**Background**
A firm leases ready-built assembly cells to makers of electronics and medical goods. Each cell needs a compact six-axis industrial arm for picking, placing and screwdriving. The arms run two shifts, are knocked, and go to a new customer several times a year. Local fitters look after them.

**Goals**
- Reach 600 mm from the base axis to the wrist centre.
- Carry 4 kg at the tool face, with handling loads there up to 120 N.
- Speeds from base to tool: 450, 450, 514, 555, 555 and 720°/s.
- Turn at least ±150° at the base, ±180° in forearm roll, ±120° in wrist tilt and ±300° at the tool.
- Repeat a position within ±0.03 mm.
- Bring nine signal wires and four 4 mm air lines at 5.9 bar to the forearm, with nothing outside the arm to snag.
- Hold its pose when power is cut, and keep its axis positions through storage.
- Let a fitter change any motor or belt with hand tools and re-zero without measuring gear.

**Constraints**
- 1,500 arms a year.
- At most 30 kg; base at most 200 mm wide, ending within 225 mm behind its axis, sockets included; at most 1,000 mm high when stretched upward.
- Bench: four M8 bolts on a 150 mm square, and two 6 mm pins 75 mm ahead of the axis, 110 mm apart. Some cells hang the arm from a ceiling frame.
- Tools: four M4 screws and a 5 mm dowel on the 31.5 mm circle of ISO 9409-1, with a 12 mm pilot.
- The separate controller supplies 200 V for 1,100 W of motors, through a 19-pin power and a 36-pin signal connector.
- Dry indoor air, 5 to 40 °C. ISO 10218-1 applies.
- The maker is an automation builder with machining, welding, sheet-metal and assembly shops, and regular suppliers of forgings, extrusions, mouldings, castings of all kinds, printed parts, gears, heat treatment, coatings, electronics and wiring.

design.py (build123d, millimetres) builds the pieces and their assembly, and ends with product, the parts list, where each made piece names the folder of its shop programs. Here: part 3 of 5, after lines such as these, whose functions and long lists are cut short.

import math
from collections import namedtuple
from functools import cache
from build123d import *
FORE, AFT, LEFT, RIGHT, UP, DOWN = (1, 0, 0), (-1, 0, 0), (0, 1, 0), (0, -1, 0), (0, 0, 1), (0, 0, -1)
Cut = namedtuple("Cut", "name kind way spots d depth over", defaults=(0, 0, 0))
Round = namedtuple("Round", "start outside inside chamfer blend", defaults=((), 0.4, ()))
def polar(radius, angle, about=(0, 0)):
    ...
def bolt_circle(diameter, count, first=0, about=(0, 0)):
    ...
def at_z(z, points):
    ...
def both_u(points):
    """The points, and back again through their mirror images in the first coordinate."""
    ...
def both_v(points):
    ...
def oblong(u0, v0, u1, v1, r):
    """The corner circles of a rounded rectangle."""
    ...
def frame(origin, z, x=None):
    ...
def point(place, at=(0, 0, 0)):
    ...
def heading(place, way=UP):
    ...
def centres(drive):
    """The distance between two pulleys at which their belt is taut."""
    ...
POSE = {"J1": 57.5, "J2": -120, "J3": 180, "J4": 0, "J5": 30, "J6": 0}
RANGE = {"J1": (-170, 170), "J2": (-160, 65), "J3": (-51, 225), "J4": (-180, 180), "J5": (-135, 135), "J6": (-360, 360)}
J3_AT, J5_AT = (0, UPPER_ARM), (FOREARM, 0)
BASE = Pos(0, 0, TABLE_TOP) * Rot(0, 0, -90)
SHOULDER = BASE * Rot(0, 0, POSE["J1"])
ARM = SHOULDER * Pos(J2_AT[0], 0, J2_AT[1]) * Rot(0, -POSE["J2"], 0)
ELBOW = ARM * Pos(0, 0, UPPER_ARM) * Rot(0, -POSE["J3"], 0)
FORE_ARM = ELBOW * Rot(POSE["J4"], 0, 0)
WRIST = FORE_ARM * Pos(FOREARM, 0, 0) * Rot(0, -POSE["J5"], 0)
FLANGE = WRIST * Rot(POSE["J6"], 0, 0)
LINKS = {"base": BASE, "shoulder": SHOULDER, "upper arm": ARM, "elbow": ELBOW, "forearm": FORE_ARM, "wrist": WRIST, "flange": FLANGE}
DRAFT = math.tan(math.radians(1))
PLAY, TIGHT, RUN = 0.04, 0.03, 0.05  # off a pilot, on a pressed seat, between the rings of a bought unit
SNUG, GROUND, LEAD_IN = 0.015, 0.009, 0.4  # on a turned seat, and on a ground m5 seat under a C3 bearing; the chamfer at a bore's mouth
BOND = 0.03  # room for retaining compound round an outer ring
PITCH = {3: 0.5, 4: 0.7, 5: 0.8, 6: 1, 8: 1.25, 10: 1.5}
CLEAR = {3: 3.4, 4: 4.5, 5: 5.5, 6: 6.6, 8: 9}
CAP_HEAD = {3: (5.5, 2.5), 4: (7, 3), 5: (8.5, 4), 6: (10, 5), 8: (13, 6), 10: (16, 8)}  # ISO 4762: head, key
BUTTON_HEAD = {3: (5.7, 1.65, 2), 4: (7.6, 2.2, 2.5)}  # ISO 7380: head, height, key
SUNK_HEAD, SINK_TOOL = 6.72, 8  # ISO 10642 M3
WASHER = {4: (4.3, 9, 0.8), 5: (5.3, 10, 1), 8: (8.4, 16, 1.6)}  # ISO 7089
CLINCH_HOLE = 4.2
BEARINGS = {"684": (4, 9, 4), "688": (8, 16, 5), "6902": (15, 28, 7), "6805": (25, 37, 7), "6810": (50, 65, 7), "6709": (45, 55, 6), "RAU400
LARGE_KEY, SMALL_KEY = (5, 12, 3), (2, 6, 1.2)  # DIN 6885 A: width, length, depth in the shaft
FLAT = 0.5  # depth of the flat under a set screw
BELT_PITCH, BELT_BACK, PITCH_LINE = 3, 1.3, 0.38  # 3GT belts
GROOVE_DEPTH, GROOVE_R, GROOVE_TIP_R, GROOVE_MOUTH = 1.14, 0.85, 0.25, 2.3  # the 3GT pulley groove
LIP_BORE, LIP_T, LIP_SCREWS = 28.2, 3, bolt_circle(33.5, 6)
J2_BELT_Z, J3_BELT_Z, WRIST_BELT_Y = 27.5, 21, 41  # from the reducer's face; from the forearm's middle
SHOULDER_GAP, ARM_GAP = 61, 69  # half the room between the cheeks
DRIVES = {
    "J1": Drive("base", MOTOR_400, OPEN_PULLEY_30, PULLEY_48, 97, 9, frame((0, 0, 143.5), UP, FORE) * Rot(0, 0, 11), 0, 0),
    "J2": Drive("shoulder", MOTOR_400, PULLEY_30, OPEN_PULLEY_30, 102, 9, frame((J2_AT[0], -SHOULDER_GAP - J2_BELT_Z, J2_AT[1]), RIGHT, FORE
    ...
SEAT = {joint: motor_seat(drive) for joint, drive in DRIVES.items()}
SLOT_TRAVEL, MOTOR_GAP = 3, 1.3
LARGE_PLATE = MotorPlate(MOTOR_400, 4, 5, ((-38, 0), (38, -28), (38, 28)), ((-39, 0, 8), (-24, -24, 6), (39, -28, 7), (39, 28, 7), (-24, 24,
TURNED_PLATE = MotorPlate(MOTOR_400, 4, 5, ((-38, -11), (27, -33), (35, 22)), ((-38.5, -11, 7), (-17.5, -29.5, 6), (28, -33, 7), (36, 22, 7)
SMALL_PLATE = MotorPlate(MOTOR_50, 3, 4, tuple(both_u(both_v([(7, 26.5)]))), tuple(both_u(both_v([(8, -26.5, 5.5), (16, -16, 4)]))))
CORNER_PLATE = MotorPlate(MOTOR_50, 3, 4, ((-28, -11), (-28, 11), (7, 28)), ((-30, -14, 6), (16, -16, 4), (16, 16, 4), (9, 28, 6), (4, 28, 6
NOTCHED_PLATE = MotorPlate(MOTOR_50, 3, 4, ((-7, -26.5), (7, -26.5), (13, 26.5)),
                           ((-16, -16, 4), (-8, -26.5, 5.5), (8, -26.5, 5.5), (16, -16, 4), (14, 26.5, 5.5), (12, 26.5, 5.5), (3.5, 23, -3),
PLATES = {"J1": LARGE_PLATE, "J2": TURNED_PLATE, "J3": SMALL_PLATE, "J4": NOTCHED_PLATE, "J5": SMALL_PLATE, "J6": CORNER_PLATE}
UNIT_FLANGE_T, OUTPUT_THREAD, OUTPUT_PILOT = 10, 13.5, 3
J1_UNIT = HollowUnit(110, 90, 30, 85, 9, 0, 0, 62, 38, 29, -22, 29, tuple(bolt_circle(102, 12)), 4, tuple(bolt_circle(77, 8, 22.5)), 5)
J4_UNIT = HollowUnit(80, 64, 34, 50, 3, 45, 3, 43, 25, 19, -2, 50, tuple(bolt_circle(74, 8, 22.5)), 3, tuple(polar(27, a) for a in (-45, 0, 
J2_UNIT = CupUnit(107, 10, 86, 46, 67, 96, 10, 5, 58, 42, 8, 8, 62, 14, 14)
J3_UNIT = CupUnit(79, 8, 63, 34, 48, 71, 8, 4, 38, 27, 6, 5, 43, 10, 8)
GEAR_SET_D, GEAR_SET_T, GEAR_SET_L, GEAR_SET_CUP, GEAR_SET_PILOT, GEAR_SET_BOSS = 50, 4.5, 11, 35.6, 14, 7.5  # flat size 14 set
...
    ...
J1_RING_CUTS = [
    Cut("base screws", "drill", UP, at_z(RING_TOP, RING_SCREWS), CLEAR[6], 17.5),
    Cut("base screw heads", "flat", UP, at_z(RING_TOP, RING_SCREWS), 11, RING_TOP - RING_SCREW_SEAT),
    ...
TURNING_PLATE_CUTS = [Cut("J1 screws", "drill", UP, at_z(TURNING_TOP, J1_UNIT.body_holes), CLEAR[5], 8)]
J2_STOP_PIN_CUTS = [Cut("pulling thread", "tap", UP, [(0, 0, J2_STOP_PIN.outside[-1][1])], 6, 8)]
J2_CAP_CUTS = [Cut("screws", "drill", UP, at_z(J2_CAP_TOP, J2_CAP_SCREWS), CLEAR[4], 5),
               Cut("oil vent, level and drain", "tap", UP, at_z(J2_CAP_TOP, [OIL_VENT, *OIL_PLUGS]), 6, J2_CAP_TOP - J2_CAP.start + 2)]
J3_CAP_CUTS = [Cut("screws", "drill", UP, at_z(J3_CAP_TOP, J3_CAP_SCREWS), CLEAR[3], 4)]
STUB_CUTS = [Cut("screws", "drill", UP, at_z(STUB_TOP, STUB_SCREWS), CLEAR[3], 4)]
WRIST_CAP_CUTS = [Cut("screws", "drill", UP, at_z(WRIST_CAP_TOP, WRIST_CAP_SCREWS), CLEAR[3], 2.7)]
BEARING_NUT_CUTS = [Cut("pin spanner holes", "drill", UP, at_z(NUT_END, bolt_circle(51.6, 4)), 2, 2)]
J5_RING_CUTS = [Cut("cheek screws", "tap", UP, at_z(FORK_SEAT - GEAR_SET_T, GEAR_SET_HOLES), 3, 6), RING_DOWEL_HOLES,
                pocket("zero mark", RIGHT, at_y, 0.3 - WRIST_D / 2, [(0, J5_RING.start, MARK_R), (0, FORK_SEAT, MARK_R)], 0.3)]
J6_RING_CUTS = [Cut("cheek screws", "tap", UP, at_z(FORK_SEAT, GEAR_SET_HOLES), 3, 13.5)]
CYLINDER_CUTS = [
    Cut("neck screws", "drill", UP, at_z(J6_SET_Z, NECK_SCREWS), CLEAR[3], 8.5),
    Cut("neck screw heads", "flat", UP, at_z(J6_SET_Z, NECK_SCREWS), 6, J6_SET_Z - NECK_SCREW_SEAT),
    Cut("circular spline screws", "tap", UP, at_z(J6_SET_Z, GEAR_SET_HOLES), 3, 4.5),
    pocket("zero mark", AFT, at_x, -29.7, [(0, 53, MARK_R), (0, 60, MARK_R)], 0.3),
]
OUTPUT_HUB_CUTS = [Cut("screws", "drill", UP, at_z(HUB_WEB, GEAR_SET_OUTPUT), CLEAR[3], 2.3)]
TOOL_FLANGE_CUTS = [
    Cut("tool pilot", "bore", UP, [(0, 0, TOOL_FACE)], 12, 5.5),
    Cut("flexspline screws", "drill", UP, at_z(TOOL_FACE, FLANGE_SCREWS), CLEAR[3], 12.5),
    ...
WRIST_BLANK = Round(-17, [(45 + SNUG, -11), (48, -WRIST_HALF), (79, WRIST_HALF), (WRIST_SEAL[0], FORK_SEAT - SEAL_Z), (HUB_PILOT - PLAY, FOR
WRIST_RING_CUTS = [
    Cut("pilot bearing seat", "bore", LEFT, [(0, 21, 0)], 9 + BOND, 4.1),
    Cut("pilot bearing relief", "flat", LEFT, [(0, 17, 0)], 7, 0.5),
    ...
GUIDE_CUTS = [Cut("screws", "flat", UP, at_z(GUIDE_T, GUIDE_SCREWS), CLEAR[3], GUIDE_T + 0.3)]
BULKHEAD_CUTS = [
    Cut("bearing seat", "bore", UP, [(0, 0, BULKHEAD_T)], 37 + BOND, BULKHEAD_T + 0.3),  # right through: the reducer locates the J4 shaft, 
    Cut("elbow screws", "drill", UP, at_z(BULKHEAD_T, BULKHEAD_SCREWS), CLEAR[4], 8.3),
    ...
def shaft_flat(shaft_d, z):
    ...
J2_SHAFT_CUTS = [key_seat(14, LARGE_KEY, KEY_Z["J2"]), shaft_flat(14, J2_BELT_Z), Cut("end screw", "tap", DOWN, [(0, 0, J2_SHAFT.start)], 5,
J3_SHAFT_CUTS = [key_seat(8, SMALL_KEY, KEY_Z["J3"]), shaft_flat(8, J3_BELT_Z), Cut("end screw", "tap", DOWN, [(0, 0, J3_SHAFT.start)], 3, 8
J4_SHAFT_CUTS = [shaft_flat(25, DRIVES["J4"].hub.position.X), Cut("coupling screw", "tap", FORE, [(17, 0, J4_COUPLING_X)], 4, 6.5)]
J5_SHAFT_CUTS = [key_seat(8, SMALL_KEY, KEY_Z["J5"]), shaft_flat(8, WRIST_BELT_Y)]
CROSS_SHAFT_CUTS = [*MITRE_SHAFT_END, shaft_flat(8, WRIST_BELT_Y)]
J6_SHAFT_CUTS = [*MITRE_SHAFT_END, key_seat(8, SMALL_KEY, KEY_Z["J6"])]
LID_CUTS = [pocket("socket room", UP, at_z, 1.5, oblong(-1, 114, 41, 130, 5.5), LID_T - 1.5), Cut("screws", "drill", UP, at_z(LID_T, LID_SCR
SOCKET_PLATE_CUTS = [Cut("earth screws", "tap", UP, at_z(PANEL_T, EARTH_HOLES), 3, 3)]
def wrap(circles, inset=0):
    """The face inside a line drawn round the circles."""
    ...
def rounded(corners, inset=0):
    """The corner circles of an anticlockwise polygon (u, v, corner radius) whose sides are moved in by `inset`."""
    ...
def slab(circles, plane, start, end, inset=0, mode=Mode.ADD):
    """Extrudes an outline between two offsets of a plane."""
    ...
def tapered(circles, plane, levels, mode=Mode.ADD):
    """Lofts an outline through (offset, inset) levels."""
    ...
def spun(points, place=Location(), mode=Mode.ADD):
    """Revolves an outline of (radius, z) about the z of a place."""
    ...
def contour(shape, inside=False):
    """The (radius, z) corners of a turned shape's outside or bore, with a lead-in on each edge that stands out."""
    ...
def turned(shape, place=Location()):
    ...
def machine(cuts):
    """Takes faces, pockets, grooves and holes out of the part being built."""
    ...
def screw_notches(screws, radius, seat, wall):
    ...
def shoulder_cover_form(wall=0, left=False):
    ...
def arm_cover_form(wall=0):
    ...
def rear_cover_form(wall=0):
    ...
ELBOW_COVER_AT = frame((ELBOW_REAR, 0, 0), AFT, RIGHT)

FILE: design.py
def elbow_cover_form(wall=0):
    with BuildPart() as form:
        tapered(rounded(ELBOW_SECTION, wall), Plane.XY, [(z, z * 2 * DRAFT) for z in (-bool(wall), 33)])
        slab(rounded(ELBOW_COVER_SIDE), Plane(ELBOW_COVER_AT.inverse() * Pos(wall, 0, 0) * Plane.XZ.location), -70, 70, mode=Mode.INTERSECT)
        slab(rounded(ELBOW_COVER_PLAN, wall), Plane(ELBOW_COVER_AT.inverse()), -90, 90, mode=Mode.INTERSECT)
        screw_notches(ELBOW_SCREWS, 5, COVER_SEAT, wall)
    return form.part


def forearm_cover_form(wall=0):
    with BuildPart() as bulge:
        loft([Plane.XY.offset(z - wall) * wrap(oblong(x0, -half, x1, half, 2), 0.3 * wall) for z, (x0, x1, half) in ((FORE_COVER_H - 1, BULGE_FOOT), (FORE_BULGE_H, BULGE_TOP))], ruled=True)
        slab(oblong(50, -60, 300, 60, 1), Plane.XY, -2, FORE_COVER_H - 1 - wall)
        slab(oblong(FORE_SCREWS[3][0] if wall else 50, -60, 300, 60, 1), Plane.XY, -2, FORE_COVER_H - wall)  # inside, the bulge runs into the rim without a ledge
    with BuildPart() as form:
        tapered(FORE_COVER, Plane.XY, [(z, wall + 0.2 * z) for z in (-bool(wall), FORE_BULGE_H + 0.5)])
        add(bulge.part, mode=Mode.INTERSECT)
        screw_notches(FORE_SCREWS, 4, FORE_COVER_SEAT, wall)
    return form.part


def sharp_edges(faces):
    """The edges in which two of these faces meet at more than 10 degrees."""
    normals = {}
    for face in faces:
        for edge in face.edges():
            normals.setdefault(edge, []).append(face.normal_at(edge @ 0.5))
    return [edge for edge, pair in normals.items() if pair[0].get_angle(pair[-1]) > 10]


def shell(form, wall, screws, size, gate=None):
    with BuildPart() as room:
        add(form(wall))
        fillet(sharp_edges(face for face in room.faces() if face.center().Z > -0.9), wall / 2)  # all inside corners above the open side
    with BuildPart() as cover:
        add(form(0))
        if gate:  # a leaning wall has an upright land on which the gate is cut off
            with Locations(Pos(gate.x, gate.y) * Rot(0, 0, gate.angle)):
                Box(wall / 2, gate.width, gate.depth, align=(Align.MAX, Align.CENTER, Align.MIN))
        add(room.part, mode=Mode.SUBTRACT)
        with Locations(*at_z(0, screws)):
            Cylinder(CLEAR[size] / 2, 2 * COVER_SEAT + 1, mode=Mode.SUBTRACT)
    return cover.part


def make_right_shoulder_cover():
    return shell(shoulder_cover_form, COVER_WALL, SHOULDER_SCREWS, 4, SHOULDER_GATE)


def make_left_shoulder_cover():
    with BuildPart() as cover:
        add(make_right_shoulder_cover())
        mirror(about=Plane.YZ, mode=Mode.REPLACE)
    return cover.part


def make_upper_arm_cover():
    return shell(arm_cover_form, COVER_WALL, ARM_SCREWS, 4, ARM_GATE)


def make_shoulder_rear_cover():
    return shell(rear_cover_form, COVER_WALL, REAR_COVER_SCREWS, 4)


def make_elbow_cover():
    return shell(elbow_cover_form, COVER_WALL, ELBOW_SCREWS, 4)


def make_forearm_cover():
    with BuildPart() as cover:
        add(shell(forearm_cover_form, FORE_COVER_WALL, FORE_SCREWS, 3, FORE_GATE))
        tapered(GUARD_RIB, Plane.XY, [(z, (FORE_BULGE_H - FORE_COVER_WALL - z) * DRAFT) for z in (GUARD_RIB_EDGE, FORE_BULGE_H - 1)])
    return cover.part


# ================================================================ turned and milled pieces
def turned_piece(shape, cuts=()):
    with BuildPart() as piece:
        turned(shape)
        if shape.blend:
            d, z, radius = shape.blend
            fillet(piece.edges().sort_by_distance((0, d / 2, z))[0], radius)
        if cuts:
            machine(cuts)
    return piece.part

def make_j1_ring():
    return turned_piece(J1_RING, J1_RING_CUTS)


def make_turning_plate():
    return turned_piece(TURNING_PLATE, TURNING_PLATE_CUTS)


def make_j1_cable_sleeve():
    return turned_piece(J1_SLEEVE)


def make_j4_cable_sleeve():
    return turned_piece(J4_SLEEVE)


def make_j4_sleeve_flange():
    return turned_piece(SLEEVE_FLANGE)


def make_j4_cable_guide():
    with BuildPart() as guide:
        add(turned_piece(GUIDE_BLANK))
        slab(GUIDE, Plane.XY, -1, GUIDE_T + 1, mode=Mode.INTERSECT)
        machine(GUIDE_CUTS)
    return guide.part


def make_j2_input_cap():
    return turned_piece(J2_CAP, J2_CAP_CUTS)


def make_j3_input_cap():
    return turned_piece(J3_CAP, J3_CAP_CUTS)


def wrist_cap(shape):
    with BuildPart() as cap:
        turned(shape)
        slab(WRIST_CAP, Plane.XY, 0, WRIST_CAP_TOP, mode=Mode.INTERSECT)
        machine(WRIST_CAP_CUTS)
    return cap.part


def make_j5_input_cap():
    return wrist_cap(J5_CAP)


def make_cross_shaft_cap():
    return wrist_cap(J6_CAP)


def make_support_stub():
    return turned_piece(STUB, STUB_CUTS)


def make_j2_input_shaft():
    return turned_piece(J2_SHAFT, J2_SHAFT_CUTS)


def make_j3_input_shaft():
    return turned_piece(J3_SHAFT, J3_SHAFT_CUTS)


def make_j4_input_shaft():
    return turned_piece(J4_SHAFT, J4_SHAFT_CUTS)


def make_j5_input_shaft():
    return turned_piece(J5_SHAFT, J5_SHAFT_CUTS)


def make_j6_input_shaft():
    return turned_piece(J6_SHAFT, J6_SHAFT_CUTS)


def make_cross_shaft():
    return turned_piece(CROSS_SHAFT, CROSS_SHAFT_CUTS)


def make_j5_side_ring():
    return turned_piece(J5_RING, J5_RING_CUTS)


def make_j6_side_ring():
    return turned_piece(J6_RING, J6_RING_CUTS)


def make_wrist_cylinder():
    return turned_piece(WRIST_CYLINDER, CYLINDER_CUTS)


def make_output_hub():
    return turned_piece(OUTPUT_HUB, OUTPUT_HUB_CUTS)


def make_tool_flange():
    return turned_piece(TOOL_FLANGE, TOOL_FLANGE_CUTS)


def make_bearing_nut():
    return turned_piece(BEARING_NUT, BEARING_NUT_CUTS)


def make_j2_stop_pin():
    return turned_piece(J2_STOP_PIN, J2_STOP_PIN_CUTS)


def make_j3_stop_pin():
    return turned_piece(J3_STOP_PIN)


def make_wrist_ring():
    with BuildPart() as ring:
        turned(WRIST_BLANK, frame((0, 0, 0), LEFT, FORE))
        slab(WRIST_RING, Plane.XZ, -FORK_SEAT, FORK_SEAT, mode=Mode.INTERSECT)
        machine(WRIST_RING_CUTS)
    return ring.part


# ================================================================ sheet and plate
def plate(outline, thickness, holes=(), windows=(), cuts=()):
    """holes: (diameter, centres); windows: outlines."""
    with BuildPart() as sheet:
        with BuildSketch():
            add(wrap(outline))
            for diameter, spots in holes:
                with Locations(*spots):
                    Circle(diameter / 2, mode=Mode.SUBTRACT)
            for window in windows:
                add(wrap(window), mode=Mode.SUBTRACT)
        extrude(amount=thickness)
        if cuts:
            machine(cuts)
    return sheet.part


def motor_screws(motor, turn=0):
    return bolt_circle(motor.bolts, 4 if motor.frame > 40 else 2, 45 + turn)


def motor_plate_cuts(kind):
    return [Cut("motor screws", "tap", UP, at_z(kind.thickness, motor_screws(kind.motor, kind.turn)), kind.motor.screw, kind.thickness + 1.5)]


def motor_plate(kind):
    slots = [[(x + side * SLOT_TRAVEL / 2, y, CLEAR[kind.screw] / 2) for side in (-1, 1)] for x, y in kind.slots]
    return plate(kind.outline, kind.thickness, [(kind.motor.pilot + 0.4, [(0, 0)])], slots, motor_plate_cuts(kind))


def make_large_motor_plate():
    return motor_plate(LARGE_PLATE)


def make_j2_motor_plate():
    return motor_plate(TURNED_PLATE)


def make_small_motor_plate():
    return motor_plate(SMALL_PLATE)


def make_j4_motor_plate():
    return motor_plate(NOTCHED_PLATE)


def make_j6_motor_plate():
    return motor_plate(CORNER_PLATE)


def make_bulkhead():
    return plate(rounded(BULKHEAD), BULKHEAD_T, [(33, [(0, 0)])], (), BULKHEAD_CUTS)


def sunk_holes(screws, thickness):
    return [Cut("screws", "drill", DOWN, at_z(0, screws), CLEAR[3], thickness + 0.5), Cut("screw heads", "sink", DOWN, at_z(0, screws), SUNK_HEAD)]


def make_bottom_plate():
    return plate(BOTTOM_PLATE, BOTTOM_T, cuts=sunk_holes(BOTTOM_SCREWS, BOTTOM_T))


def make_elbow_hatch():
    return plate(HATCH, HATCH_T, [(CLEAR[3], HATCH_SCREWS)])


def dsub_outline(width, height, radius, at=(0, 0)):
    """A D with its sides at 10 degrees."""
    u, v = width / 2 - radius, height / 2 - radius
    return [(at[0] + x, at[1] + y, radius) for x, y in both_u([(u - 2 * v * math.tan(math.radians(10)), -v), (u, v)])]


def dsub_cutout(pins, at=(0, 0)):
    return dsub_outline(DSUB[pins][3], DSUB_CUTOUT_H, DSUB_CUTOUT_R, at)


def dsub_screws(pins, at=(0, 0)):
    return [(at[0] + side * DSUB[pins][1] / 2, at[1]) for side in (1, -1)]


def make_user_plate():
    return plate(rounded(USER_PLATE), USER_PLATE_T, [(CLEAR[3], HOOD_SCREWS), (FITTING_HOLE, HOOD_FITTINGS), (DSUB_HOLE, dsub_screws(9))], [dsub_cutout(9)])


def make_connector_plate():
    sockets = ((9, USER_SOCKET_AT), (15, BRAKE_SOCKET_AT))
    holes = [(CLEAR[4], BOX_SCREWS), (CLINCH_HOLE, SOCKET_PLATE_SCREWS + LID_SCREWS), (76, [SOCKET_PLATE_AT]), (FITTING_HOLE, BASE_FITTINGS), (12, [EXHAUST_AT]), *[(DSUB_HOLE, dsub_screws(*socket)) for socket in sockets]]
    return plate(rounded(PANEL), PANEL_T, holes, [dsub_cutout(*socket) for socket in sockets])


def make_socket_plate():
    with BuildPart() as disc:
        with BuildSketch():
            with Locations(SOCKET_PLATE_AT):
                Circle(SOCKET_PLATE_D / 2)
            with Locations(*ROUND_SOCKETS):
                Circle(ROUND_SOCKET_THREAD / 2 + 0.2, mode=Mode.SUBTRACT)
            with Locations(*SOCKET_PLATE_SCREWS):
                Circle(CLEAR[3] / 2, mode=Mode.SUBTRACT)
        extrude(amount=PANEL_T)
        machine(SOCKET_PLATE_CUTS)
    return disc.part


def make_socket_lid():
    with BuildPart() as lid:
        slab(LID, Plane.XY, 0, LID_T)
        machine(LID_CUTS)
    return lid.part


def make_j2_stop_pad():
    """Fills the end of the groove, which lies on x, and beds the pin."""
    pin = polar(J2_STOP_R, J2_PAD_LEAD)
    with BuildPart() as pad:
        with BuildSketch():
            SlotArc(Edge.make_three_point_arc((J2_STOP_R, 0), polar(J2_STOP_R, J2_PAD_LEAD / 2), pin), J2_GROOVE_W)
            with Locations(Pos(*pin) * Rot(0, 0, J2_PAD_LEAD)):
                Circle(J2_STOP_D / 2, mode=Mode.SUBTRACT)
                with Locations((0, -4)):
                    Rectangle(2 * J2_GROOVE_W, J2_GROOVE_W, align=(Align.CENTER, Align.MIN), mode=Mode.SUBTRACT)
        extrude(amount=J2_GROOVE_DEPTH)
    return pad.part


def make_cable_bridge():
    return plate(rounded(BRIDGE), BRACKET_T, [(CLEAR[3], BRIDGE_HOLES)])


def make_cable_post():
    return plate(rounded(CABLE_POST), BRACKET_T, [(CLEAR[3], POST_HOLES)])


def make_cable_bracket():
    with BuildPart() as bracket:
        with BuildSketch(Plane.XZ) as side:
            Polygon((0, 0), (BRACKET_FOOT, 0), (BRACKET_FOOT, BRACKET_T), (BRACKET_T, BRACKET_T), (BRACKET_T, BRACKET_LEG), (0, BRACKET_LEG), align=None)
            fillet(side.vertices().sort_by_distance((BRACKET_T, BRACKET_T))[0], BRACKET_R)
            fillet(side.vertices().sort_by_distance((0, 0))[0], BRACKET_R + BRACKET_T)
        extrude(amount=BRACKET_W / 2, both=True)
        with Locations(*at_z(0, BRACKET_HOLES)):
            Cylinder(CLEAR[3] / 2, 4 * BRACKET_T, mode=Mode.SUBTRACT)
        with Locations(*[frame((0, side * BRACKET_W / 2, z), FORE) for z in BRACKET_TIES for side in (1, -1)]):
            Cylinder(TIE_NOTCH, 4 * BRACKET_T, mode=Mode.SUBTRACT)
    return bracket.part


def board(size):
    return plate(oblong(-size[0] / 2, -size[1] / 2, size[0] / 2, size[1] / 2, BOARD_CORNER), BOARD_T, [(BOARD_HOLE, BOARD_HOLES[size])])


def make_gyro_board():
    return board(GYRO_BOARD)


def make_battery_board():
    return board(BATTERY_BOARD)


# ================================================================ bought units
def spun_piece(points, holes=()):
    """holes: (diameter, centres, from z, to z)."""
    with BuildPart() as piece:
        spun(points)
        for diameter, spots, start, end in holes:
            with Locations(*at_z((start + end) / 2, spots)):
                Cylinder(diameter / 2, abs(end - start), mode=Mode.SUBTRACT)
    return piece.part


def tube(bore, outside, start, end):
    return [(bore / 2, start), (outside / 2, start), (outside / 2, end), (bore / 2, end)]


def motor_frame(motor, start, end, relieved):
    with BuildSketch(Plane.XY.offset(start)) as section:
        Rectangle(motor.frame, motor.frame)
        Circle(motor.corner / 2, mode=Mode.INTERSECT)
        if relieved:
            with PolarLocations(motor.bolts / 2 + 4, 4, 45):
                SlotCenterToCenter(8, CAP_HEAD[motor.screw][0] + 1, mode=Mode.SUBTRACT)
    extrude(section.sketch, end - start)


def motor_sockets(motor):
    """The mouths of the power and the encoder socket."""
    return (0, motor.frame / 2, -motor.case - motor.brake / 2), (0, motor.frame / 2, -motor.case - motor.brake - motor.encoder / 2)


def make_motor_stator(motor):
    with BuildPart() as stator:
        motor_frame(motor, -motor.ear, 0, False)
        motor_frame(motor, -motor.case, -motor.ear, True)
        spun(tube(0, motor.pilot, 0, motor.pilot_h))
        spun([(0, -motor.case), (motor.frame / 4 + 0.4, -motor.case), (motor.frame / 4 + 0.4, -6), (motor.shaft / 2 + RUN / 2, -6), (motor.shaft / 2 + RUN / 2, 5), (0, 5)], mode=Mode.SUBTRACT)
        with Locations(*at_z(0, motor_screws(motor))):
            Cylinder(CLEAR[motor.screw] / 2, 2 * motor.ear + 2, mode=Mode.SUBTRACT)
    return stator.part


def make_motor_brake(motor):
    back = -motor.case - motor.brake
    with BuildPart() as brake:
        motor_frame(motor, back, -motor.case, True)
        spun(tube(0, motor.shaft + RUN, back, 0), mode=Mode.SUBTRACT)
        with Locations(motor_sockets(motor)[0]):
            Box(8.9, 12.4, 6.9, mode=Mode.SUBTRACT)
    return brake.part


def make_motor_encoder(motor):
    front = -motor.case - motor.brake
    with BuildPart() as encoder:
        spun(tube(0, motor.frame - 4, front - motor.encoder, front))
        slab(oblong(-9, 0, 9, motor.frame / 2, 1), Plane.XY, front - motor.encoder, front)
        spun(tube(0, motor.frame / 2 + 2, front - 9, front), mode=Mode.SUBTRACT)
        with Locations(motor_sockets(motor)[1]):
            Box(14.2, 9.4, 4.9, mode=Mode.SUBTRACT)
    return encoder.part


def make_motor_rotor(motor):
    """Shaft, magnets and the encoder's disc."""
    disc = -motor.case - motor.brake - 6
    return turned_piece(Round(disc, [(motor.frame / 2, disc + 1), (motor.shaft - PLAY, 0.1 - motor.case), (motor.frame / 2, -6.1), (motor.shaft - PLAY, motor.shaft_l)]), [shaft_flat(motor.shaft, motor.belt_at)])


def race(radius, z):
    """The vee of a crossed roller bearing, from below to above."""
    return [(radius, z - 2.5), (radius + 1.5, z), (radius, z + 2.5)]


def make_cup_ring(unit):
    """Circular spline and the outer ring of the output bearing."""
    end, teeth, back = OUTPUT_PILOT + 1 - unit.length, -7 - unit.cam_w, 11 - unit.length
    side = [(unit.pilot / 2, 0), (unit.flange / 2, 0), (unit.flange / 2, -unit.flange_t), (unit.body / 2, -unit.flange_t), (unit.body / 2, end), (unit.output / 2 + RUN, end), *race(unit.output / 2 + RUN, back - 4),
            (unit.output / 2 + RUN, back), (unit.cup / 2 + 2, back), (unit.cup / 2 + 2, teeth), (unit.cup / 2 + RUN, teeth), (unit.cup / 2 + RUN, -5), (unit.pilot / 2, -5)]
    return spun_piece(side, [(unit.screw, bolt_circle(unit.bolts, unit.count), 0, -unit.flange_t)])


def make_cup_flexspline(unit):
    """The flexible cup on the inner ring of the output bearing."""
    end, floor = -unit.length, 12 - unit.length
    side = [(0, end), (unit.output / 2 - 0.3, end), ((unit.output - PLAY) / 2, end + 0.3), *race((unit.output - PLAY) / 2, end + 7), ((unit.output - PLAY) / 2, floor), (unit.cup / 2, floor), (unit.cup / 2, -5.5),
            (unit.cup / 2 - 0.7, -5.5), (unit.cup / 2 - 0.7, floor + 3), (0, floor + 3)]
    return spun_piece(side, [(unit.out_screw, bolt_circle(unit.out_bolts, unit.out_count), end, end + OUTPUT_THREAD)])


def wave_generator(cup, bore, start, end):
    with BuildPart() as generator:
        spun(tube(bore, cup - 1.4 - 2 * RUN, start, end))
        keyway(bore, LARGE_KEY if bore > 8 else SMALL_KEY, start, end)
        with Locations(*at_z(start, bolt_circle(0.55 * cup, 6, 30))):
            Cylinder(0.07 * cup, 3 * (end - start), mode=Mode.SUBTRACT)
    return generator.part


def make_cup_generator(unit):
    return wave_generator(unit.cup, unit.bore, -6 - unit.cam_w, -6)


def make_hollow_flexspline(unit):
    """The hat-shaped flexspline with its cover and the outer ring of the output bearing."""
    bore, cover, rim, ring, cup = unit.shaft / 2 + RUN, (unit.cover - PLAY) / 2, (unit.flange - PLAY) / 2, unit.body / 2 + RUN, unit.cup / 2
    side = [(bore, -unit.cover_h), (cover, -unit.cover_h), (cover, 0), (rim, 0), (rim, UNIT_FLANGE_T), (ring, UNIT_FLANGE_T), *race(ring, 6)[::-1], (ring, 2), (cup, 2), (cup, unit.length - 8),
            (cup - 0.7, unit.length - 8), (cup - 0.7, 1), (bore, 1)]
    return spun_piece(side, [(CLEAR[unit.flange_screw], unit.flange_holes, 0, UNIT_FLANGE_T)])


def make_hollow_ring(unit):
    """The circular spline with its cover and the inner ring of the output bearing."""
    bore, ring, cup, end = unit.shaft / 2 + RUN, (unit.body - PLAY) / 2, unit.cup / 2, unit.length
    spigot = [((unit.spigot - PLAY) / 2, end), ((unit.spigot - PLAY) / 2, end + unit.spigot_h)] if unit.spigot else []
    side = [(cup + 1.5, 2.5), (ring, 2.5), *race(ring, 6), (ring, end), *spigot, (bore, end + unit.spigot_h), (bore, end - 7), (cup + RUN, end - 7), (cup + RUN, end - 18), (cup + 1.5, end - 18)]
    return spun_piece(side, [(unit.body_screw, unit.body_holes, end, end - UNIT_FLANGE_T)])


def hollow_generator(unit, cut):
    steps = [(unit.shaft - PLAY, 1.1), (unit.shaft + 4, unit.length - 17), (unit.cup - 1.4 - 2 * RUN, unit.length - 8), (unit.shaft + 4, unit.length - 7.1), (unit.shaft - PLAY, unit.shaft_to)]
    return turned_piece(Round(unit.shaft_from, steps, [(unit.bore, unit.shaft_to)]), [cut])


def make_j1_wave_generator():
    return hollow_generator(J1_UNIT, Cut("pulley screws", "flat", DOWN, at_z(J1_UNIT.shaft_from, LIP_SCREWS), 3, 6))


def make_j4_wave_generator():
    return hollow_generator(J4_UNIT, shaft_flat(J4_UNIT.shaft, ROOT - J4_COUPLING_X))


def make_wrist_circular_spline():
    """Its rim centres it; screws and dowels pass through clearance holes."""
    return spun_piece(tube(GEAR_SET_CUP + 2 * RUN, GEAR_SET_D - PLAY, 0, GEAR_SET_T), [(CLEAR[3], GEAR_SET_HOLES + GEAR_SET_PINS, 0, GEAR_SET_T)])


def make_wrist_flexspline():
    cup, hole = GEAR_SET_CUP / 2, GEAR_SET_PILOT / 2
    side = [(cup - 0.7, 0.3), (cup, 0.3), (cup, 9), (14.5, 9), (14.5, GEAR_SET_L), (hole, GEAR_SET_L), (hole, GEAR_SET_BOSS), (14.5, GEAR_SET_BOSS), (14.5, 8.3), (cup - 0.7, 8.3)]
    return spun_piece(side, [(3, GEAR_SET_OUTPUT, GEAR_SET_BOSS, GEAR_SET_L)])


def make_wrist_wave_generator():
    return wave_generator(GEAR_SET_CUP, 8, 0.5, 6.5)


def tip_radius(pulley):
    return pulley.teeth * BELT_PITCH / math.tau - PITCH_LINE


def screw_angle(pulley):
    """From the first set screw to the second: the tooth gap nearest to a quarter turn."""
    return round(pulley.teeth / 4) * 360 / pulley.teeth


def pulley_cuts(pulley):
    if not pulley.screw:
        return [Cut("lip screws", "flat", DOWN, at_z(-pulley.nose_to, LIP_SCREWS), CLEAR[3], LIP_T)]
    tip = tip_radius(pulley)
    return [Cut("set screw", "flat", way, [(tip * way[0], tip * way[1], 0)], pulley.screw, tip - pulley.bore / 2 + FLAT, 1) for way in (FORE, (*polar(1, screw_angle(pulley)), 0))]


def make_pulley(pulley):
    """Round 3GT grooves between rounded tips; the first flange is on the side of the nose."""
    tip, half = tip_radius(pulley), pulley.width / 2
    edge = math.degrees(math.asin(GROOVE_MOUTH / 2 / (tip - GROOVE_TIP_R)))
    groove = ((tip - GROOVE_TIP_R, -edge, GROOVE_TIP_R), (tip - GROOVE_DEPTH + GROOVE_R, 0, -GROOVE_R), (tip - GROOVE_TIP_R, edge, GROOVE_TIP_R))
    with BuildPart() as wheel:
        slab([(*polar(at, 360 * k / pulley.teeth + angle), r) for k in range(pulley.teeth) for at, angle, r in groove], Plane.XY, -half, half)
        for side in (-1, 1)[:pulley.flanges]:
            spun(tube(0, pulley.flange_d, side * half, side * (half + pulley.flange_t)))
        if pulley.nose:
            spun(tube(0, pulley.nose, -pulley.nose_to, -half))
        spun(tube(0, pulley.bore, -pulley.width if pulley.screw else LIP_T - pulley.nose_to, pulley.width), mode=Mode.SUBTRACT)
        if not pulley.screw:
            Cylinder(LIP_BORE / 2, 2 * pulley.width, mode=Mode.SUBTRACT)
        machine(pulley_cuts(pulley))
    return wheel.part


def make_mitre_gear():
    """The apex is at the origin. The slightly curved Zerol teeth are drawn straight"""
    pitch = MITRE_MODULE * MITRE_TEETH / 2
    cone, alpha = pitch * math.sqrt(2), math.radians(20)
    tooth = (math.pi * MITRE_MODULE / 2 - MITRE_BACKLASH) / (2 * cone) + math.tan(alpha) - alpha
    rolls = [(r, math.acos(min(cone * math.cos(alpha) / r, 1))) for r in (cone + MITRE_MODULE * k for k in (-1.25, -0.6, 0, 0.6, 1.3))]
    flank = [polar(r, math.degrees(math.pi * MITRE_MODULE / (2 * cone) - tooth + math.tan(roll) - roll), (-cone, 0)) for r, roll in rolls]
    tip, root, toe = MITRE_MODULE / math.sqrt(2), 1.5 * MITRE_MODULE / math.sqrt(2), 1 - MITRE_FACE / cone
    with BuildPart() as gap:
        for part in (0.55, 1.1):
            with BuildSketch(Plane((pitch * part, 0, pitch * part), x_dir=(1, 0, -1), z_dir=(1, 0, 1))):
                Polygon(*[(u * part, v * part) for u, v in both_v(flank)[::-1]], align=None)
        loft(ruled=True)
    with BuildPart() as gear:
        spun([(MITRE_BORE / 2, MITRE_FRONT), (2 * pitch * toe - MITRE_FRONT, MITRE_FRONT), ((pitch + tip) * toe, (pitch - tip) * toe), (pitch + tip, pitch - tip), (pitch - root, pitch + root),
              (6.8, pitch + root), (6.6, MITRE_BACK), (MITRE_BORE / 2, MITRE_BACK)])
        with PolarLocations(0, MITRE_TEETH, 180 / MITRE_TEETH):
            add(gap.part, mode=Mode.SUBTRACT)
        keyway(MITRE_BORE, SMALL_KEY, 0, MITRE_BACK + 1)
    return gear.part


def keyway(bore, key, start, end):
    with BuildSketch(Plane.XY.offset(start)) as way:
        Rectangle(bore / 2 + key[0] - key[2] + 0.2, key[0] + PLAY, align=(Align.MIN, Align.CENTER))
    extrude(way.sketch, end - start, mode=Mode.SUBTRACT)


def make_belt(joint):
    """The belt's back, on the tips of its pulleys; its teeth are left out"""
    drive = DRIVES[joint]
    wheels = [(-centres(drive), 0, tip_radius(drive.driver) + 0.02), (0, 0, tip_radius(drive.driven) + 0.02)]
    with BuildPart() as belt:
        slab(wheels, Plane.XY, -drive.belt_w / 2, drive.belt_w / 2, -BELT_BACK)
        slab(wheels, Plane.XY, -drive.belt_w, drive.belt_w, mode=Mode.SUBTRACT)
    return belt.part


def make_inner_ring(size):
    bore, outside, width = BEARINGS[size]
    return turned_piece(Round(0, [(bore + 0.32 * (outside - bore), width)], [(bore, width)], 0.2))


def make_outer_ring(size):
    """With the rolling elements and their seals."""
    bore, outside, width = BEARINGS[size]
    inner, land = bore / 2 + 0.16 * (outside - bore) + RUN, outside / 2 - 0.16 * (outside - bore)
    return spun_piece([(inner, 0.3), (land, 0.3), (land, 0), *contour(Round(0, [(outside, width)], (), 0.2)), (land, width), (land, width - 0.3), (inner, width - 0.3)])


def make_lip_seal(bore, outside):
    rim = (outside + BOND) / 2 + TIGHT  # as fitted; free, the rubber is 0.2 over size
    return spun_piece([(bore / 2, 0.5), (bore / 2 + 0.8, 0.5), (bore / 2 + 1.2, 3), (rim - 1, 3), (rim - 1, 0), (rim, 0), (rim, 4), (bore / 2 + 0.5, 4), (bore / 2, 1.5)])


def make_o_ring(bore, cord=1.5):
    with BuildPart() as ring:
        Torus((bore + cord) / 2, cord / 2)
    return ring.part


def make_key(key):
    with BuildPart() as parallel:
        with BuildSketch(Plane.YZ):
            SlotOverall(key[1], key[0], rotation=90)
        extrude(amount=key[0])
    return parallel.part


@cache
def socket_screw(size, length, head, key, top):
    with BuildPart() as screw:
        tip = min(0.12 * size, 0.6)
        spun([(0, -length), (size / 2 - tip, -length), (size / 2, tip - length), *head, (0, top)])
        with BuildSketch(Plane.XY.offset(top)):
            RegularPolygon(key / 2, 6, major_radius=False)
        extrude(amount=-0.7 * key, mode=Mode.SUBTRACT)
    return screw.part

def make_cap_screw(size, length):
    head, key = CAP_HEAD[size]
    return socket_screw(size, length, ((size / 2, 0), (head / 2, 0), (head / 2, 0.9 * size), (0.45 * head, size)), key, size)


def make_button_screw(size, length):
    head, top, key = BUTTON_HEAD[size]
    return socket_screw(size, length, ((size / 2, 0), (head / 2, 0), (head / 2, 0.15 * top), (0.45 * head, 0.4 * top), (0.22 * head, top)), key, top)


def make_sunk_screw(length):
    return socket_screw(3, length, ((1.5, 1.5 - SUNK_HEAD / 2), (SUNK_HEAD / 2, 0)), 2, 0)


def make_set_screw(size, length):
    return socket_screw(size, length, ((size / 2, 0),), size / 2, 0)


def make_ring(bore, outside, thickness):
    return spun_piece(tube(bore, outside, 0, thickness))


def make_clinch_nut():
    return spun_piece([(1.5, -0.9), (CLINCH_HOLE / 2, -0.9), (CLINCH_HOLE / 2, 0), (3.15, 0), (3.15, 1.5), (1.5, 1.5)])


def make_jack_screw():
    with BuildPart() as post:
        with BuildSketch():
            RegularPolygon(2.5, 6, major_radius=False, rotation=30)
        extrude(amount=4)
        spun(tube(0, 3, -6, 0))
        spun(tube(0, 3, 0.8, 4), mode=Mode.SUBTRACT)
    return post.part


def make_pad(size):
    with BuildPart() as pad:
        Box(*size, align=(Align.CENTER, Align.CENTER, Align.MIN))
    return pad.part


def make_glide_tape(motor):
    half, flat = motor.frame / 2, motor.frame / 2 - (CAP_HEAD[motor.screw][0] + 1) / math.sqrt(2)
    inner, outer = ([(-half - t, flat - GLIDE_TAPE), (-half - t, flat + 0.4 * t), (-flat - 0.4 * t, half + t), (GLIDE_TAPE - flat, half + t)] for t in (0, GLIDE_TAPE_T))
    with BuildPart() as tape:
        with BuildSketch(Plane.XY.offset(4 - motor.case)):
            Polygon(*inner, *reversed(outer), align=None)
        extrude(amount=GLIDE_TAPE_W / 2, both=True)
    return tape.part


def make_circlip():
    with BuildPart() as ring:
        spun(tube(CIRCLIP_GROOVE, 10.6, 0, CIRCLIP_T))
        Box(8, 2, 2, align=(Align.MIN, Align.CENTER, Align.CENTER), mode=Mode.SUBTRACT)
    return ring.part


def make_dowel():
    return turned_piece(Round(0, [(3 + GROUND, 12)], (), 0.2), [Cut("pulling thread", "flat", UP, [(0, 0, 12)], 2, 3)])


def make_blanking_plug(hole, head, height):
    return spun_piece([(0, -4), (hole / 2 - 0.4, -4), (hole / 2, -3), (hole / 2, 0), (head / 2, 0), (head / 2 - 0.5, height), (0, height)])


def make_oil_vent():
    """A hollow screw with an oil-repellent membrane in its head."""
    with BuildPart() as vent:
        with BuildSketch():
            RegularPolygon(5, 6, major_radius=False)
        extrude(amount=6)
        spun(tube(0, 6, -VENT_THREAD, 0))
        spun(tube(0, 2.5, -VENT_THREAD, 4.5), mode=Mode.SUBTRACT)
        spun(tube(0, 6, 5.2, 6), mode=Mode.SUBTRACT)
    return vent.part


def make_lamp_holder():
    return spun_piece([(0, -LAMP_THREAD), (4, -LAMP_THREAD), (4, 0), (6.5, 0), (6.5, 6), (5.5, 6), (5.5, 3), (0, 3)])


def make_lamp_lens():
    with BuildPart() as lens:
        spun(tube(0, 11, 3, 12))
        fillet(lens.edges().sort_by(Axis.Z)[-1], 5)
    return lens.part


def make_round_socket():
    """A round receptacle with its fluted coupling sleeve."""
    thread = ROUND_SOCKET_THREAD / 2
    with BuildPart() as socket:
        spun([(0, -SOCKET_TAIL), (thread, -SOCKET_TAIL), (thread, 0), (17, 0), (17, 5), (15.5, 5), (15.5, 16), (17.5, 16), (17.5, 35), (14, 39.5), (10, 39.5), (10, 20), (0, 20)])
        with Locations(*at_z(27, bolt_circle(38, 6))):
            Cylinder(3, 14, mode=Mode.SUBTRACT)
    return socket.part


def make_socket_nut():
    with BuildPart() as nut:
        with BuildSketch():
            RegularPolygon(15, 6, major_radius=False, rotation=30)
            Circle(ROUND_SOCKET_THREAD / 2, mode=Mode.SUBTRACT)
        extrude(amount=4)
    return nut.part


def make_dsub_socket(pins):
    flange = DSUB[pins][0] / 2
    with BuildPart() as socket:
        slab(oblong(-flange, -6.2, flange, 6.2, 1), Plane.XY, -1, 0)
        slab(dsub_outline(DSUB[pins][2], 8.4, 2.5), Plane.XY, -DSUB_TAIL, 6)
        with Locations(*at_z(-2, dsub_screws(pins))):
            Cylinder(2.6, 4)
            Cylinder(1.5, 4, mode=Mode.SUBTRACT)
        with Locations(*[(1.385 * (k - pins // 2), 1.42 * (-1) ** k, 6) for k in range(pins)]):
            Cylinder(0.55, 6, mode=Mode.SUBTRACT)
    return socket.part


def make_air_elbow():
    with BuildPart() as elbow:
        spun([(0, -10.5), (2.9, -10.5), (4, -9.2), (4, 0), (3, 0), (3, 6), (0, 6)])
        port = frame((0, 0, AIR_PORT[2]), FORE)
        spun(tube(0, 7, 0, AIR_PORT[0]), port)
        spun(tube(0, 2.5, 0, AIR_PORT[0]), port, Mode.SUBTRACT)
        spun(tube(0, 3, -8.5, 6), mode=Mode.SUBTRACT)
    return elbow.part


def make_air_nipple():
    """A barb with the sleeve that locks its hose."""
    return spun_piece([(1.25, -NIPPLE_TAIL), (2.8, -NIPPLE_TAIL), (2.8, -2.5), (3.9, -2.5), (3.9, 0), (3, 0), (3, 6), (1.25, 6)])


def make_air_fitting(body, length):
    return spun_piece([(3, 0), (body / 2, 0), (body / 2, 0.65 * length), (0.4 * body, 0.65 * length), (0.4 * body, length), (2, length), (2, 5), (3, 5)])


def make_cell():
    return spun_piece(tube(0, CELL_D, -CELL_L / 2, CELL_L / 2))


def make_cell_clip():
    with BuildPart() as clip:
        with BuildSketch(Plane.YZ):
            with Locations((0, CELL_Z)):
                Circle(CELL_D / 2 + 1.2)
            Rectangle(10, CELL_Z, align=(Align.CENTER, Align.MIN))
            with Locations((0, CELL_Z)):
                Circle(CELL_D / 2 - 0.2, mode=Mode.SUBTRACT)
                Rectangle(CELL_D - 1.4, CELL_D, align=(Align.CENTER, Align.MIN), mode=Mode.SUBTRACT)
        extrude(amount=6, both=True)
        slab(oblong(-CELL_L / 2 - 1.7, 2, CELL_L / 2 + 1.7, CELL_Z - 3.5, 0.5), Plane.XZ, -3, 3)
        spun(tube(0, CELL_D - 0.4, -CELL_L / 2 - 0.2, CELL_L / 2 + 0.2), frame((0, 0, CELL_Z), FORE, UP), Mode.SUBTRACT)
        with Locations((0, 0, 6)):
            CounterBoreHole(CLEAR[3] / 2, 3.5, 4)
        spun([(0, 2), (SUNK_HEAD / 2, 2), (0, 2 - SUNK_HEAD / 2)], mode=Mode.SUBTRACT)
    return clip.part


# ================================================================ places
def sides(link, offset, at=(0, 0)):
    """Frames on a link's right and left side, z outward."""
    return [link * frame((at[0], way[1] * offset, at[1]), way, FORE) for way in (RIGHT, LEFT)]


def over(place, points, z):
    return [place * Pos(p[0], p[1], z) for p in points]


def under(place, points, z):
    return [place * Pos(p[0], p[1], z) * Rot(180, 0, 0) for p in points]


def along(place, *levels):
    return [place * Pos(0, 0, z) for z in levels]


def radial(place, x, z=0):
    return [place * frame((x, 0, z), FORE)]


def pulley_screw(place, pulley):
    """One on the shaft's flat, and one on its round."""
    return radial(place, pulley.bore / 2 - FLAT + pulley.screw_l) + radial(place * Rot(0, 0, screw_angle(pulley)), (pulley.bore - PLAY) / 2 + pulley.screw_l)


def keyed(place, shaft_d, key, z):
    return [place * Pos(shaft_d / 2 - key[2], 0, z)]


MOTOR_PLATE = {joint: LINKS[drive.link] * SEAT[joint] for joint, drive in DRIVES.items()}
MOTOR = {joint: MOTOR_PLATE[joint] * Rot(0, 0, drive.turn) for joint, drive in DRIVES.items()}
UNIT1, UNIT2, UNIT3, UNIT4 = BASE * J1_UNIT_AT, SHOULDER * J2_UNIT_AT, ARM * J3_UNIT_AT, ELBOW * J4_UNIT_AT
OUTPUT1, OUTPUT2, OUTPUT3, OUTPUT4 = SHOULDER * J1_UNIT_AT, sides(ARM, SHOULDER_GAP)[0], sides(ELBOW, ARM_GAP)[0], FORE_ARM * J4_UNIT_AT
CAM2, CAM3 = (place * Pos(0, 0, -6 - unit.cam_w) * Rot(180, 0, 0) for place, unit in ((UNIT2, J2_UNIT), (UNIT3, J3_UNIT)))  # the wave generators' inner faces
STUB2, STUB3 = SHOULDER * J2_STUB_AT, ARM * J3_STUB_AT
J2_PADS = [ARM * frame((0, HUB_FACE, 0), RIGHT, FORE) * Rot(0, 0, J2_PAD_ANGLES[0]), ARM * frame((0, HUB_FACE - J2_GROOVE_DEPTH, 0), LEFT, FORE) * Rot(0, 0, -J2_PAD_ANGLES[1])]
PIN3 = sides(ARM, 0, J3_STOP_AT)[1]
AXIS4, AXIS6, TOOL = ELBOW * frame((0, 0, 0), FORE, UP), WRIST * frame((0, 0, 0), FORE, LEFT), FLANGE * frame((0, 0, 0), FORE, LEFT)
FORK_RIGHT, FORK_LEFT = sides(FORE_ARM, 0, J5_AT)
WRIST_RIGHT, WRIST_LEFT = sides(WRIST, 0)
SET5, OUTPUT5 = (place * Pos(0, 0, FORK_SEAT) * Rot(180, 0, 0) for place in (FORK_LEFT, WRIST_LEFT))
SET6 = AXIS6 * Pos(0, 0, J6_SET_Z)
CROSS = WRIST_RIGHT * Rot(0, 0, 180 / MITRE_TEETH)
DRIVEN = {"J1": BASE * Pos(DRIVES["J1"].hub.position), "J2": UNIT2 * Pos(0, 0, J2_BELT_Z), "J3": UNIT3 * Pos(0, 0, J3_BELT_Z), "J4": ELBOW * DRIVES["J4"].hub,
          "J5": FORE_ARM * DRIVES["J5"].hub, "J6": CROSS * Pos(0, 0, WRIST_BELT_Y)}
REAR = BASE * frame((BOX_END - PANEL_T, 0, 0), FORE, LEFT)  # z runs from the connector plate's outside into the base
HOOD_FRONT = FORE_ARM * HOOD_FACE
USER_SOCKETS = [REAR * Pos(*USER_SOCKET_AT, PANEL_T) * Rot(0, 180, 0), HOOD_FRONT]
BRAKE_SOCKET = REAR * Pos(*BRAKE_SOCKET_AT, PANEL_T) * Rot(0, 180, 0)
MAIN_SOCKETS = under(REAR, ROUND_SOCKETS, -PANEL_T)
BASE_ELBOWS, HOOD_NIPPLES = under(REAR, BASE_FITTINGS, PANEL_T), over(HOOD_FRONT, HOOD_FITTINGS, 0)
LAMP = ELBOW * Pos(*LAMP_AT, LAMP_SEAT)
CELL = SHOULDER * CELL_CLIP_AT * frame((0, 0, CELL_Z), FORE)

Copy = namedtuple("Copy", "name piece stage body place")
COPIES = []


def fit(piece, shape, *lots):
    """Places copies of a piece. Each lot is (stage of assembly, body, places)."""
    first = len(COPIES)
    for stage, body, places in lots:
        for place in places:
            COPIES.append(Copy(f"{piece}-{len(COPIES) - first + 1}", piece, stage, body, place))
    return [copy.place * shape for copy in COPIES[first:]]


def motors(joints, turning=False, places=lambda joint, drive: [MOTOR[joint]]):
    """A lot for each of these joints' motors."""
    return [(f"{joint} motor", f"{joint} rotor" if turning else DRIVES[joint].link, places(joint, DRIVES[joint])) for joint in joints.split()]


def plate_place(joint, drive):
    return [MOTOR_PLATE[joint]]


def motor_screw_places(joint, drive):
    return under(MOTOR[joint], motor_screws(drive.motor), -drive.motor.ear)


def pulley_place(joint, drive):
    return along(MOTOR[joint], drive.motor.belt_at)


def pulley_screw_place(joint, drive):
    return pulley_screw(pulley_place(joint, drive)[0], drive.driver)


def washer_places(joint, drive):
    return under(MOTOR_PLATE[joint], PLATES[joint].slots, 0) if joint == "J1" else over(MOTOR_PLATE[joint], PLATES[joint].slots, PLATES[joint].thickness)


def plate_screw_places(joint, drive):
    return [place * Pos(0, 0, WASHER[PLATES[joint].screw][2]) for place in washer_places(joint, drive)]


THIN_BEARINGS = {"6810": ("sealed ball bearing 6810-2RS 50x65x7", 26), "6709": ("sealed ball bearing 6709-2RS 45x55x6", 13),
                 "RAU4005": ("crossed roller bearing RAU4005 40x51x5", 12)}
# Bearings: size, stage, place, then body and piece of the inner seat and of the outer seat. No piece: the ring slides in, and floats or is clamped.
BEARING_SEATS = [
    *[("6902", stage, UNIT2 * Pos(0, 0, z), "J2 input", "J2 input shaft", "shoulder", "J2 input cap") for stage, z in (("J2 collar", 1.5), ("J2 input", 11.5))],
    *[("688", stage, UNIT3 * Pos(0, 0, z), "J3 input", "J3 input shaft", "upper arm", "J3 input cap") for stage, z in (("J3 collar", 0.5), ("J3 input", 10.7))],
    ("688", "J5 input", under(FORK_LEFT, [(0, 0)], WRIST_BEARING_Z + 5)[0], "J5 input", "J5 input shaft", "forearm", "J5 input cap"),
    ("688", "gear bearing", under(FORK_RIGHT, [(0, 0)], GEAR_COLLAR_Z)[0], "cross shaft", "Cross shaft", "forearm", "Cross shaft cap"),
    ("688", "cross shaft", FORK_RIGHT * Pos(0, 0, WRIST_BEARING_Z), "cross shaft", "Cross shaft", "forearm", "Cross shaft cap"),
    *[("688", "J6 input", place, "J6 input", "J6 input shaft", "wrist", "Wrist ring") for place in under(AXIS6, [(0, 0)], GEAR_COLLAR_Z) + along(AXIS6, NECK_BEARING_Z)],
    ("6810", "upper arm", STUB2 * Pos(0, 0, STUB.start), "shoulder", "Support stub", "upper arm", "Upper arm"),
    ("6810", "elbow", STUB3 * Pos(0, 0, STUB.start), "upper arm", "Support stub", "elbow", "Elbow"),
    ("6805", "J4 input", under(AXIS4, [(0, 0)], BULKHEAD_X + BULKHEAD_T)[0], "J4 input", "J4 input shaft", "elbow", "Bulkhead"),
    ("684", "wrist", WRIST_LEFT * Pos(0, 0, 17), "J5 input", None, "wrist", "Wrist ring"),
    ("6709", "wrist", WRIST_RIGHT * Pos(0, 0, 11), "wrist", "Wrist ring", "forearm", None),
    ("RAU4005", "J5 gear", SET5 * Pos(0, 0, ROLLER_Z), "wrist", None, "forearm", None),
    ("RAU4005", "J6 gear", SET6 * Pos(0, 0, ROLLER_Z), "flange", None, "wrist", None),
]


def inner_rings(size):
    return [(seat[1], seat[3], [seat[2]]) for seat in BEARING_SEATS if seat[0] == size]


def outer_rings(size):
    return [(seat[1], seat[5], [seat[2]]) for seat in BEARING_SEATS if seat[0] == size]


def left_cover(link):
    return link * frame((0, RIM, 0), LEFT, AFT)


def cover_screws(link, screws, seat):
    return [link * frame((p[0], way[1] * seat, p[1]), way) for way in (RIGHT, LEFT) for p in screws]


# ================================================================ order, joins and lists
def names(stage, *pieces):
    return [copy.name for copy in COPIES if copy.piece in pieces and stage in (copy.stage, None)]


def copy_on(body, piece):
    return next(copy for copy in COPIES if (copy.body, copy.piece) == (body, piece))


def put(stage, *pieces, way=UP, travel=30):
    """Steps that bring the copies in along a direction of their own frames; one step for each side that they come from."""
    steps = {}
    for copy in COPIES:
        if copy.stage == stage and copy.piece in pieces:
            steps.setdefault(tuple(round(v, 6) + 0 for v in heading(copy.place, way)), []).append(copy.name)
    return [{"put": copies, "from": side, "travel": travel} for side, copies in steps.items()]


def each(stage, *pieces, way=UP, travel=30):
    return [step for piece in pieces for step in put(stage, piece, way=way, travel=travel)]


def bearing(stage, size, travel=30):
    return put(stage, f"Bearing {size} inner ring", f"Bearing {size} outer ring", travel=travel)


def reducer(joint):
    return f"{joint} circular spline", f"{joint} flexspline", f"{joint} wave generator"


def aside(name, steps, place, way=UP, travel=60):
    """A group that is built on the bench and then brought in."""
    return [{"group": name, "steps": steps}, {"put": [f"@{name}"], "from": heading(place, way), "travel": travel}]


def led(copies, link, *moves):
    """A step that leads copies in round a corner; the moves run from their place outward."""
    return [{"put": copies, "path": [heading(link, move) for move in moves]}]


def motor_parts(joint):
    return [f"Motor {DRIVES[joint].motor.watts} W {part}" for part in ("stator", "rotor", "brake", "encoder")]


def pulley_name(pulley):
    return f"{('Plain pulley', 'Open pulley', 'Pulley')[pulley.flanges]} {pulley.teeth}"


def pulley_steps(stage, pulley):
    return each(stage, pulley_name(pulley), f"Set screw M{pulley.screw}x{pulley.screw_l}")


def input_steps(joint, size):
    """The shaft stands on the anvil: one bearing is pressed down to its collar, the cap slides over it, and a sleeve that bears on both rings presses the second one in."""
    stage = f"{joint} input"
    return (put(stage, f"{stage} shaft") + bearing(f"{joint} collar", size, 45) + put(stage, f"{stage} cap", travel=45) + bearing(stage, size)
            + each(stage, f"{joint} lip seal", f"{joint} O-ring", way=DOWN, travel=45))


def output_steps(stage, place):
    return each(stage, "Output hub", "Roller shim") + bearing(stage, "RAU4005") + aside(f"{stage} nut", each(stage, "Bearing nut", "Wrist lip seal"), place)


def drive_steps(joint):
    """A belt is hooked behind the flanges of one pulley, slid on to the other, and tensioned by sliding the motor. J1's motor rises into its belt."""
    stage, drive = f"{joint} motor", DRIVES[joint]
    unit = (put(stage, *motor_parts(joint)) + each(stage, "Large motor plate", "J2 motor plate", "Small motor plate", "J4 motor plate", "J6 motor plate", "Large motor screw", "Small motor screw")
            + put(stage, "Glide tape", way=(*polar(1, 135), 0)) + pulley_steps(stage, drive.driver))
    motor = [*aside(stage, unit, MOTOR[joint], DOWN if joint == "J1" else UP, 170), *each(stage, "Washer M5", "Washer M4", "Large plate screw", "Small plate screw", travel=20)]
    belt = [{"put": [f"{joint} belt-1"], "in_place": "wound"}]
    return belt + motor if joint == "J1" else motor + belt


def pressed(stage, piece, into, join="press"):
    return [[copy, (names(stage, into) or names(None, into))[0], join] for copy in names(stage, piece)]


def bearing_joins():
    """Inner rings are pressed on. Outer rings are bonded with demountable retaining compound, as aluminium bores widen when warm."""
    joins = []
    for size in BEARINGS:
        for k, (_, _, _, *seats) in enumerate([seat for seat in BEARING_SEATS if seat[0] == size], 1):
            for ring, body, piece in (("inner", *seats[:2]), ("outer", *seats[2:])):
                if piece:
                    joins.append([f"Bearing {size} {ring} ring-{k}", copy_on(body, piece).name, "glue" if ring == "outer" else "press"])
    return joins


def threads(size, points, start, end, male=False, pitch=None):
    return [{"male": male, "d": size, "pitch": pitch or PITCH[size], "from": (*p[:2], start), "to": (*p[:2], end)} for p in points]


def nut_thread(start, end, male=False):
    return threads(NUT_THREAD, [(0, 0)], start, end, male, NUT_PITCH)


def made(material, finish, *pieces, **more):
    return {piece: {"folder": piece.lower().replace(" ", "_"), "material": material, "finish": finish, **more} for piece in pieces}


def bought(name, material, finish, grams, tapped=(), **more):
    return {"bought": name, "material": material, "finish": finish, "grams": grams, **({"threads": tapped} if tapped else {}), **more}


def motor_pieces(motor, *grams):
    name = f"AC servo motor 200 V {motor.watts} W with short shaft, 24 V brake and 17-bit absolute encoder"
    looks = (("stator", "aluminium", "black paint"), ("rotor", "steel", "steel"), ("brake", "steel", "blackened steel"), ("encoder", "PBT-GF30", "black plastic"))
    return {f"Motor {motor.watts} W {part}": bought(name, material, finish, weight) for (part, material, finish), weight in zip(looks, grams)}


def reducer_pieces(joint, name, grams, ring_threads=(), flexspline_threads=(), shaft_threads=()):
    return {piece: bought(name, "steel", finish, weight, tapped) for piece, finish, weight, tapped in zip(reducer(joint), ("blackened steel", "blackened steel", "steel"), grams, (ring_threads, flexspline_threads, shaft_threads))}


def pulley_piece(pulley):
    name = f"anodised timing pulley 3GT, {pulley.teeth} teeth, {pulley.width} wide, bore {pulley.bore} H7, {('no flange', 'one flange', 'two flanges')[pulley.flanges]}"
    tapped = [{"male": False, "d": cut.d, "pitch": PITCH[cut.d], "from": cut.spots[0], "to": tuple(Vector(cut.way) * pulley.bore / 2)} for cut in pulley_cuts(pulley) if pulley.screw]
    return bought(name, "aluminium", "aluminium", round(make_pulley(pulley).volume * 0.0028), tapped)


def cup_threads(unit):
    return threads(unit.screw, bolt_circle(unit.bolts, unit.count), 0, -unit.flange_t), threads(unit.out_screw, bolt_circle(unit.out_bolts, unit.out_count), -unit.length, OUTPUT_THREAD - unit.length)


def hollow_threads(unit):
    return threads(unit.body_screw, unit.body_holes, unit.length, unit.length - UNIT_FLANGE_T)


def hinge(name, fixed, moves, place, axis=UP):
    limits = {"range": [end - POSE[name] for end in RANGE[name]]} if name in RANGE else {}
    return {"name": name, "type": "hinge", "on": fixed, "moves": moves, "at": point(place), "axis": heading(place, axis), **limits}


def move(seconds, *angles):
    return {"move": {joint: angle - POSE[joint] for joint, angle in zip(POSE, angles)}, "seconds": seconds}


# ================================================================ harness
GYRO_PINS, ENCODER_PINS = ("+5V", "GND", "A", "B", "FG"), ("+5V", "GND", "VBAT", "A", "B", "FG")
SENSORS = {**{f"{joint} encoder": ENCODER_PINS for joint in DRIVES}, "shoulder gyro": GYRO_PINS, "elbow gyro": GYRO_PINS}
HUB_PINS = [("signal", "+5V_IN"), ("signal", "GND"), *[(sensor, net) for sensor, pins in SENSORS.items() for net in pins[:-3]]]
PHASE_WIRE = {400: ("AWG22", 2.6), 150: ("AWG24", 1.3), 50: ("AWG26", 0.6)}  # by the motor's watts: size, amps
BRAKE_AMPS, SENSOR_AMPS, USER_LINES = 0.25, 0.08, 9
SCREEN_PIN, BRAKE_PIN, LAMP_PIN = 19, 23, 35  # the first of each on the signal socket
PHASES, BRAKE_LEADS = (("U", "red"), ("V", "white"), ("W", "black")), (("BRAKE+", "yellow"), ("BRAKE-", "blue"))
POWER_CONTACTS = [(0, 0), *bolt_circle(9, 6), *bolt_circle(18, 12, 15)]  # earth in the middle
SIGNAL_CONTACTS = [*bolt_circle(6, 6), *bolt_circle(12, 12), *bolt_circle(18, 18)]
SUPPLY_COLOURS = {"+5V_IN": "red", "+5V": "red", "GND": "black", "VBAT": "violet"}
DATA_PAIR = {"kind": "2x0.08 screened twisted pair torsion robot cable", "d": 1.9}
# Inline pairs under the covers: series, link, place, the way out toward the harness, the way of the pin row, the lead that plugs in.
PLUG_PAIRS = {"user out": ("DF11 10", "forearm", (108, 47, 25), AFT, UP, "User lead"), "lamp": ("PicoBlade 2", "elbow", (-60, 33, 26), DOWN, LEFT, "Lamp lead"),
              "J4 motor": ("Micro-Fit 2x3", "elbow", (-67, 28, -32), UP, FORE, "J4 motor lead"), "J4 encoder": ("DF11 6", "elbow", (-63, 42, -27), UP, FORE, "J4 encoder lead")}


def end(copy, by, place, at, out, **more):
    return {"on": copy, "by": by, "at": point(place, at), "out": heading(place, out), **more}


def motor_ends(joint):
    plugs = zip(("motor", "encoder"), motor_parts(joint)[2:], ("Nano-Fit 2x3", "JST PH 6"), motor_sockets(DRIVES[joint].motor))
    return {f"{joint} {name}": end(names(f"{joint} motor", part)[0], by, MOTOR[joint], at, LEFT, row=heading(MOTOR[joint], FORE), keyed="axis label and lead length")
            for name, part, by, at in plugs}


def round_socket_end(copy, place, contacts):
    return end(copy, "solder", place, (0, 0, -SOCKET_TAIL), DOWN, pins={str(k): at for k, at in enumerate(on(place, contacts, -SOCKET_TAIL), 1)})


def dsub_end(copy, place):
    return end(copy, "solder", place, (0, 0, -DSUB_TAIL), DOWN, row=heading(place, FORE), pitch=1.4)


def pair_half(name, lead=False):
    """The harness's half of an inline plug pair, or the lead's."""
    by, body, at, out, row, other = PLUG_PAIRS[name]
    return {"by": by, "body": body, "at": point(LINKS[body], at), "out": heading(LINKS[body], tuple(-Vector(out)) if lead else out), "row": heading(LINKS[body], row),
            "mates": f"Arm.{name}" if lead else f"{other}.plug"}


def tie(piece, body, at, way):
    copy = copy_on(body, piece)
    return {"tie": copy.name, "at": point(copy.place, at), "along": heading(copy.place, way)}


def via(link, *spots):
    return [point(link, spot) for spot in spots]
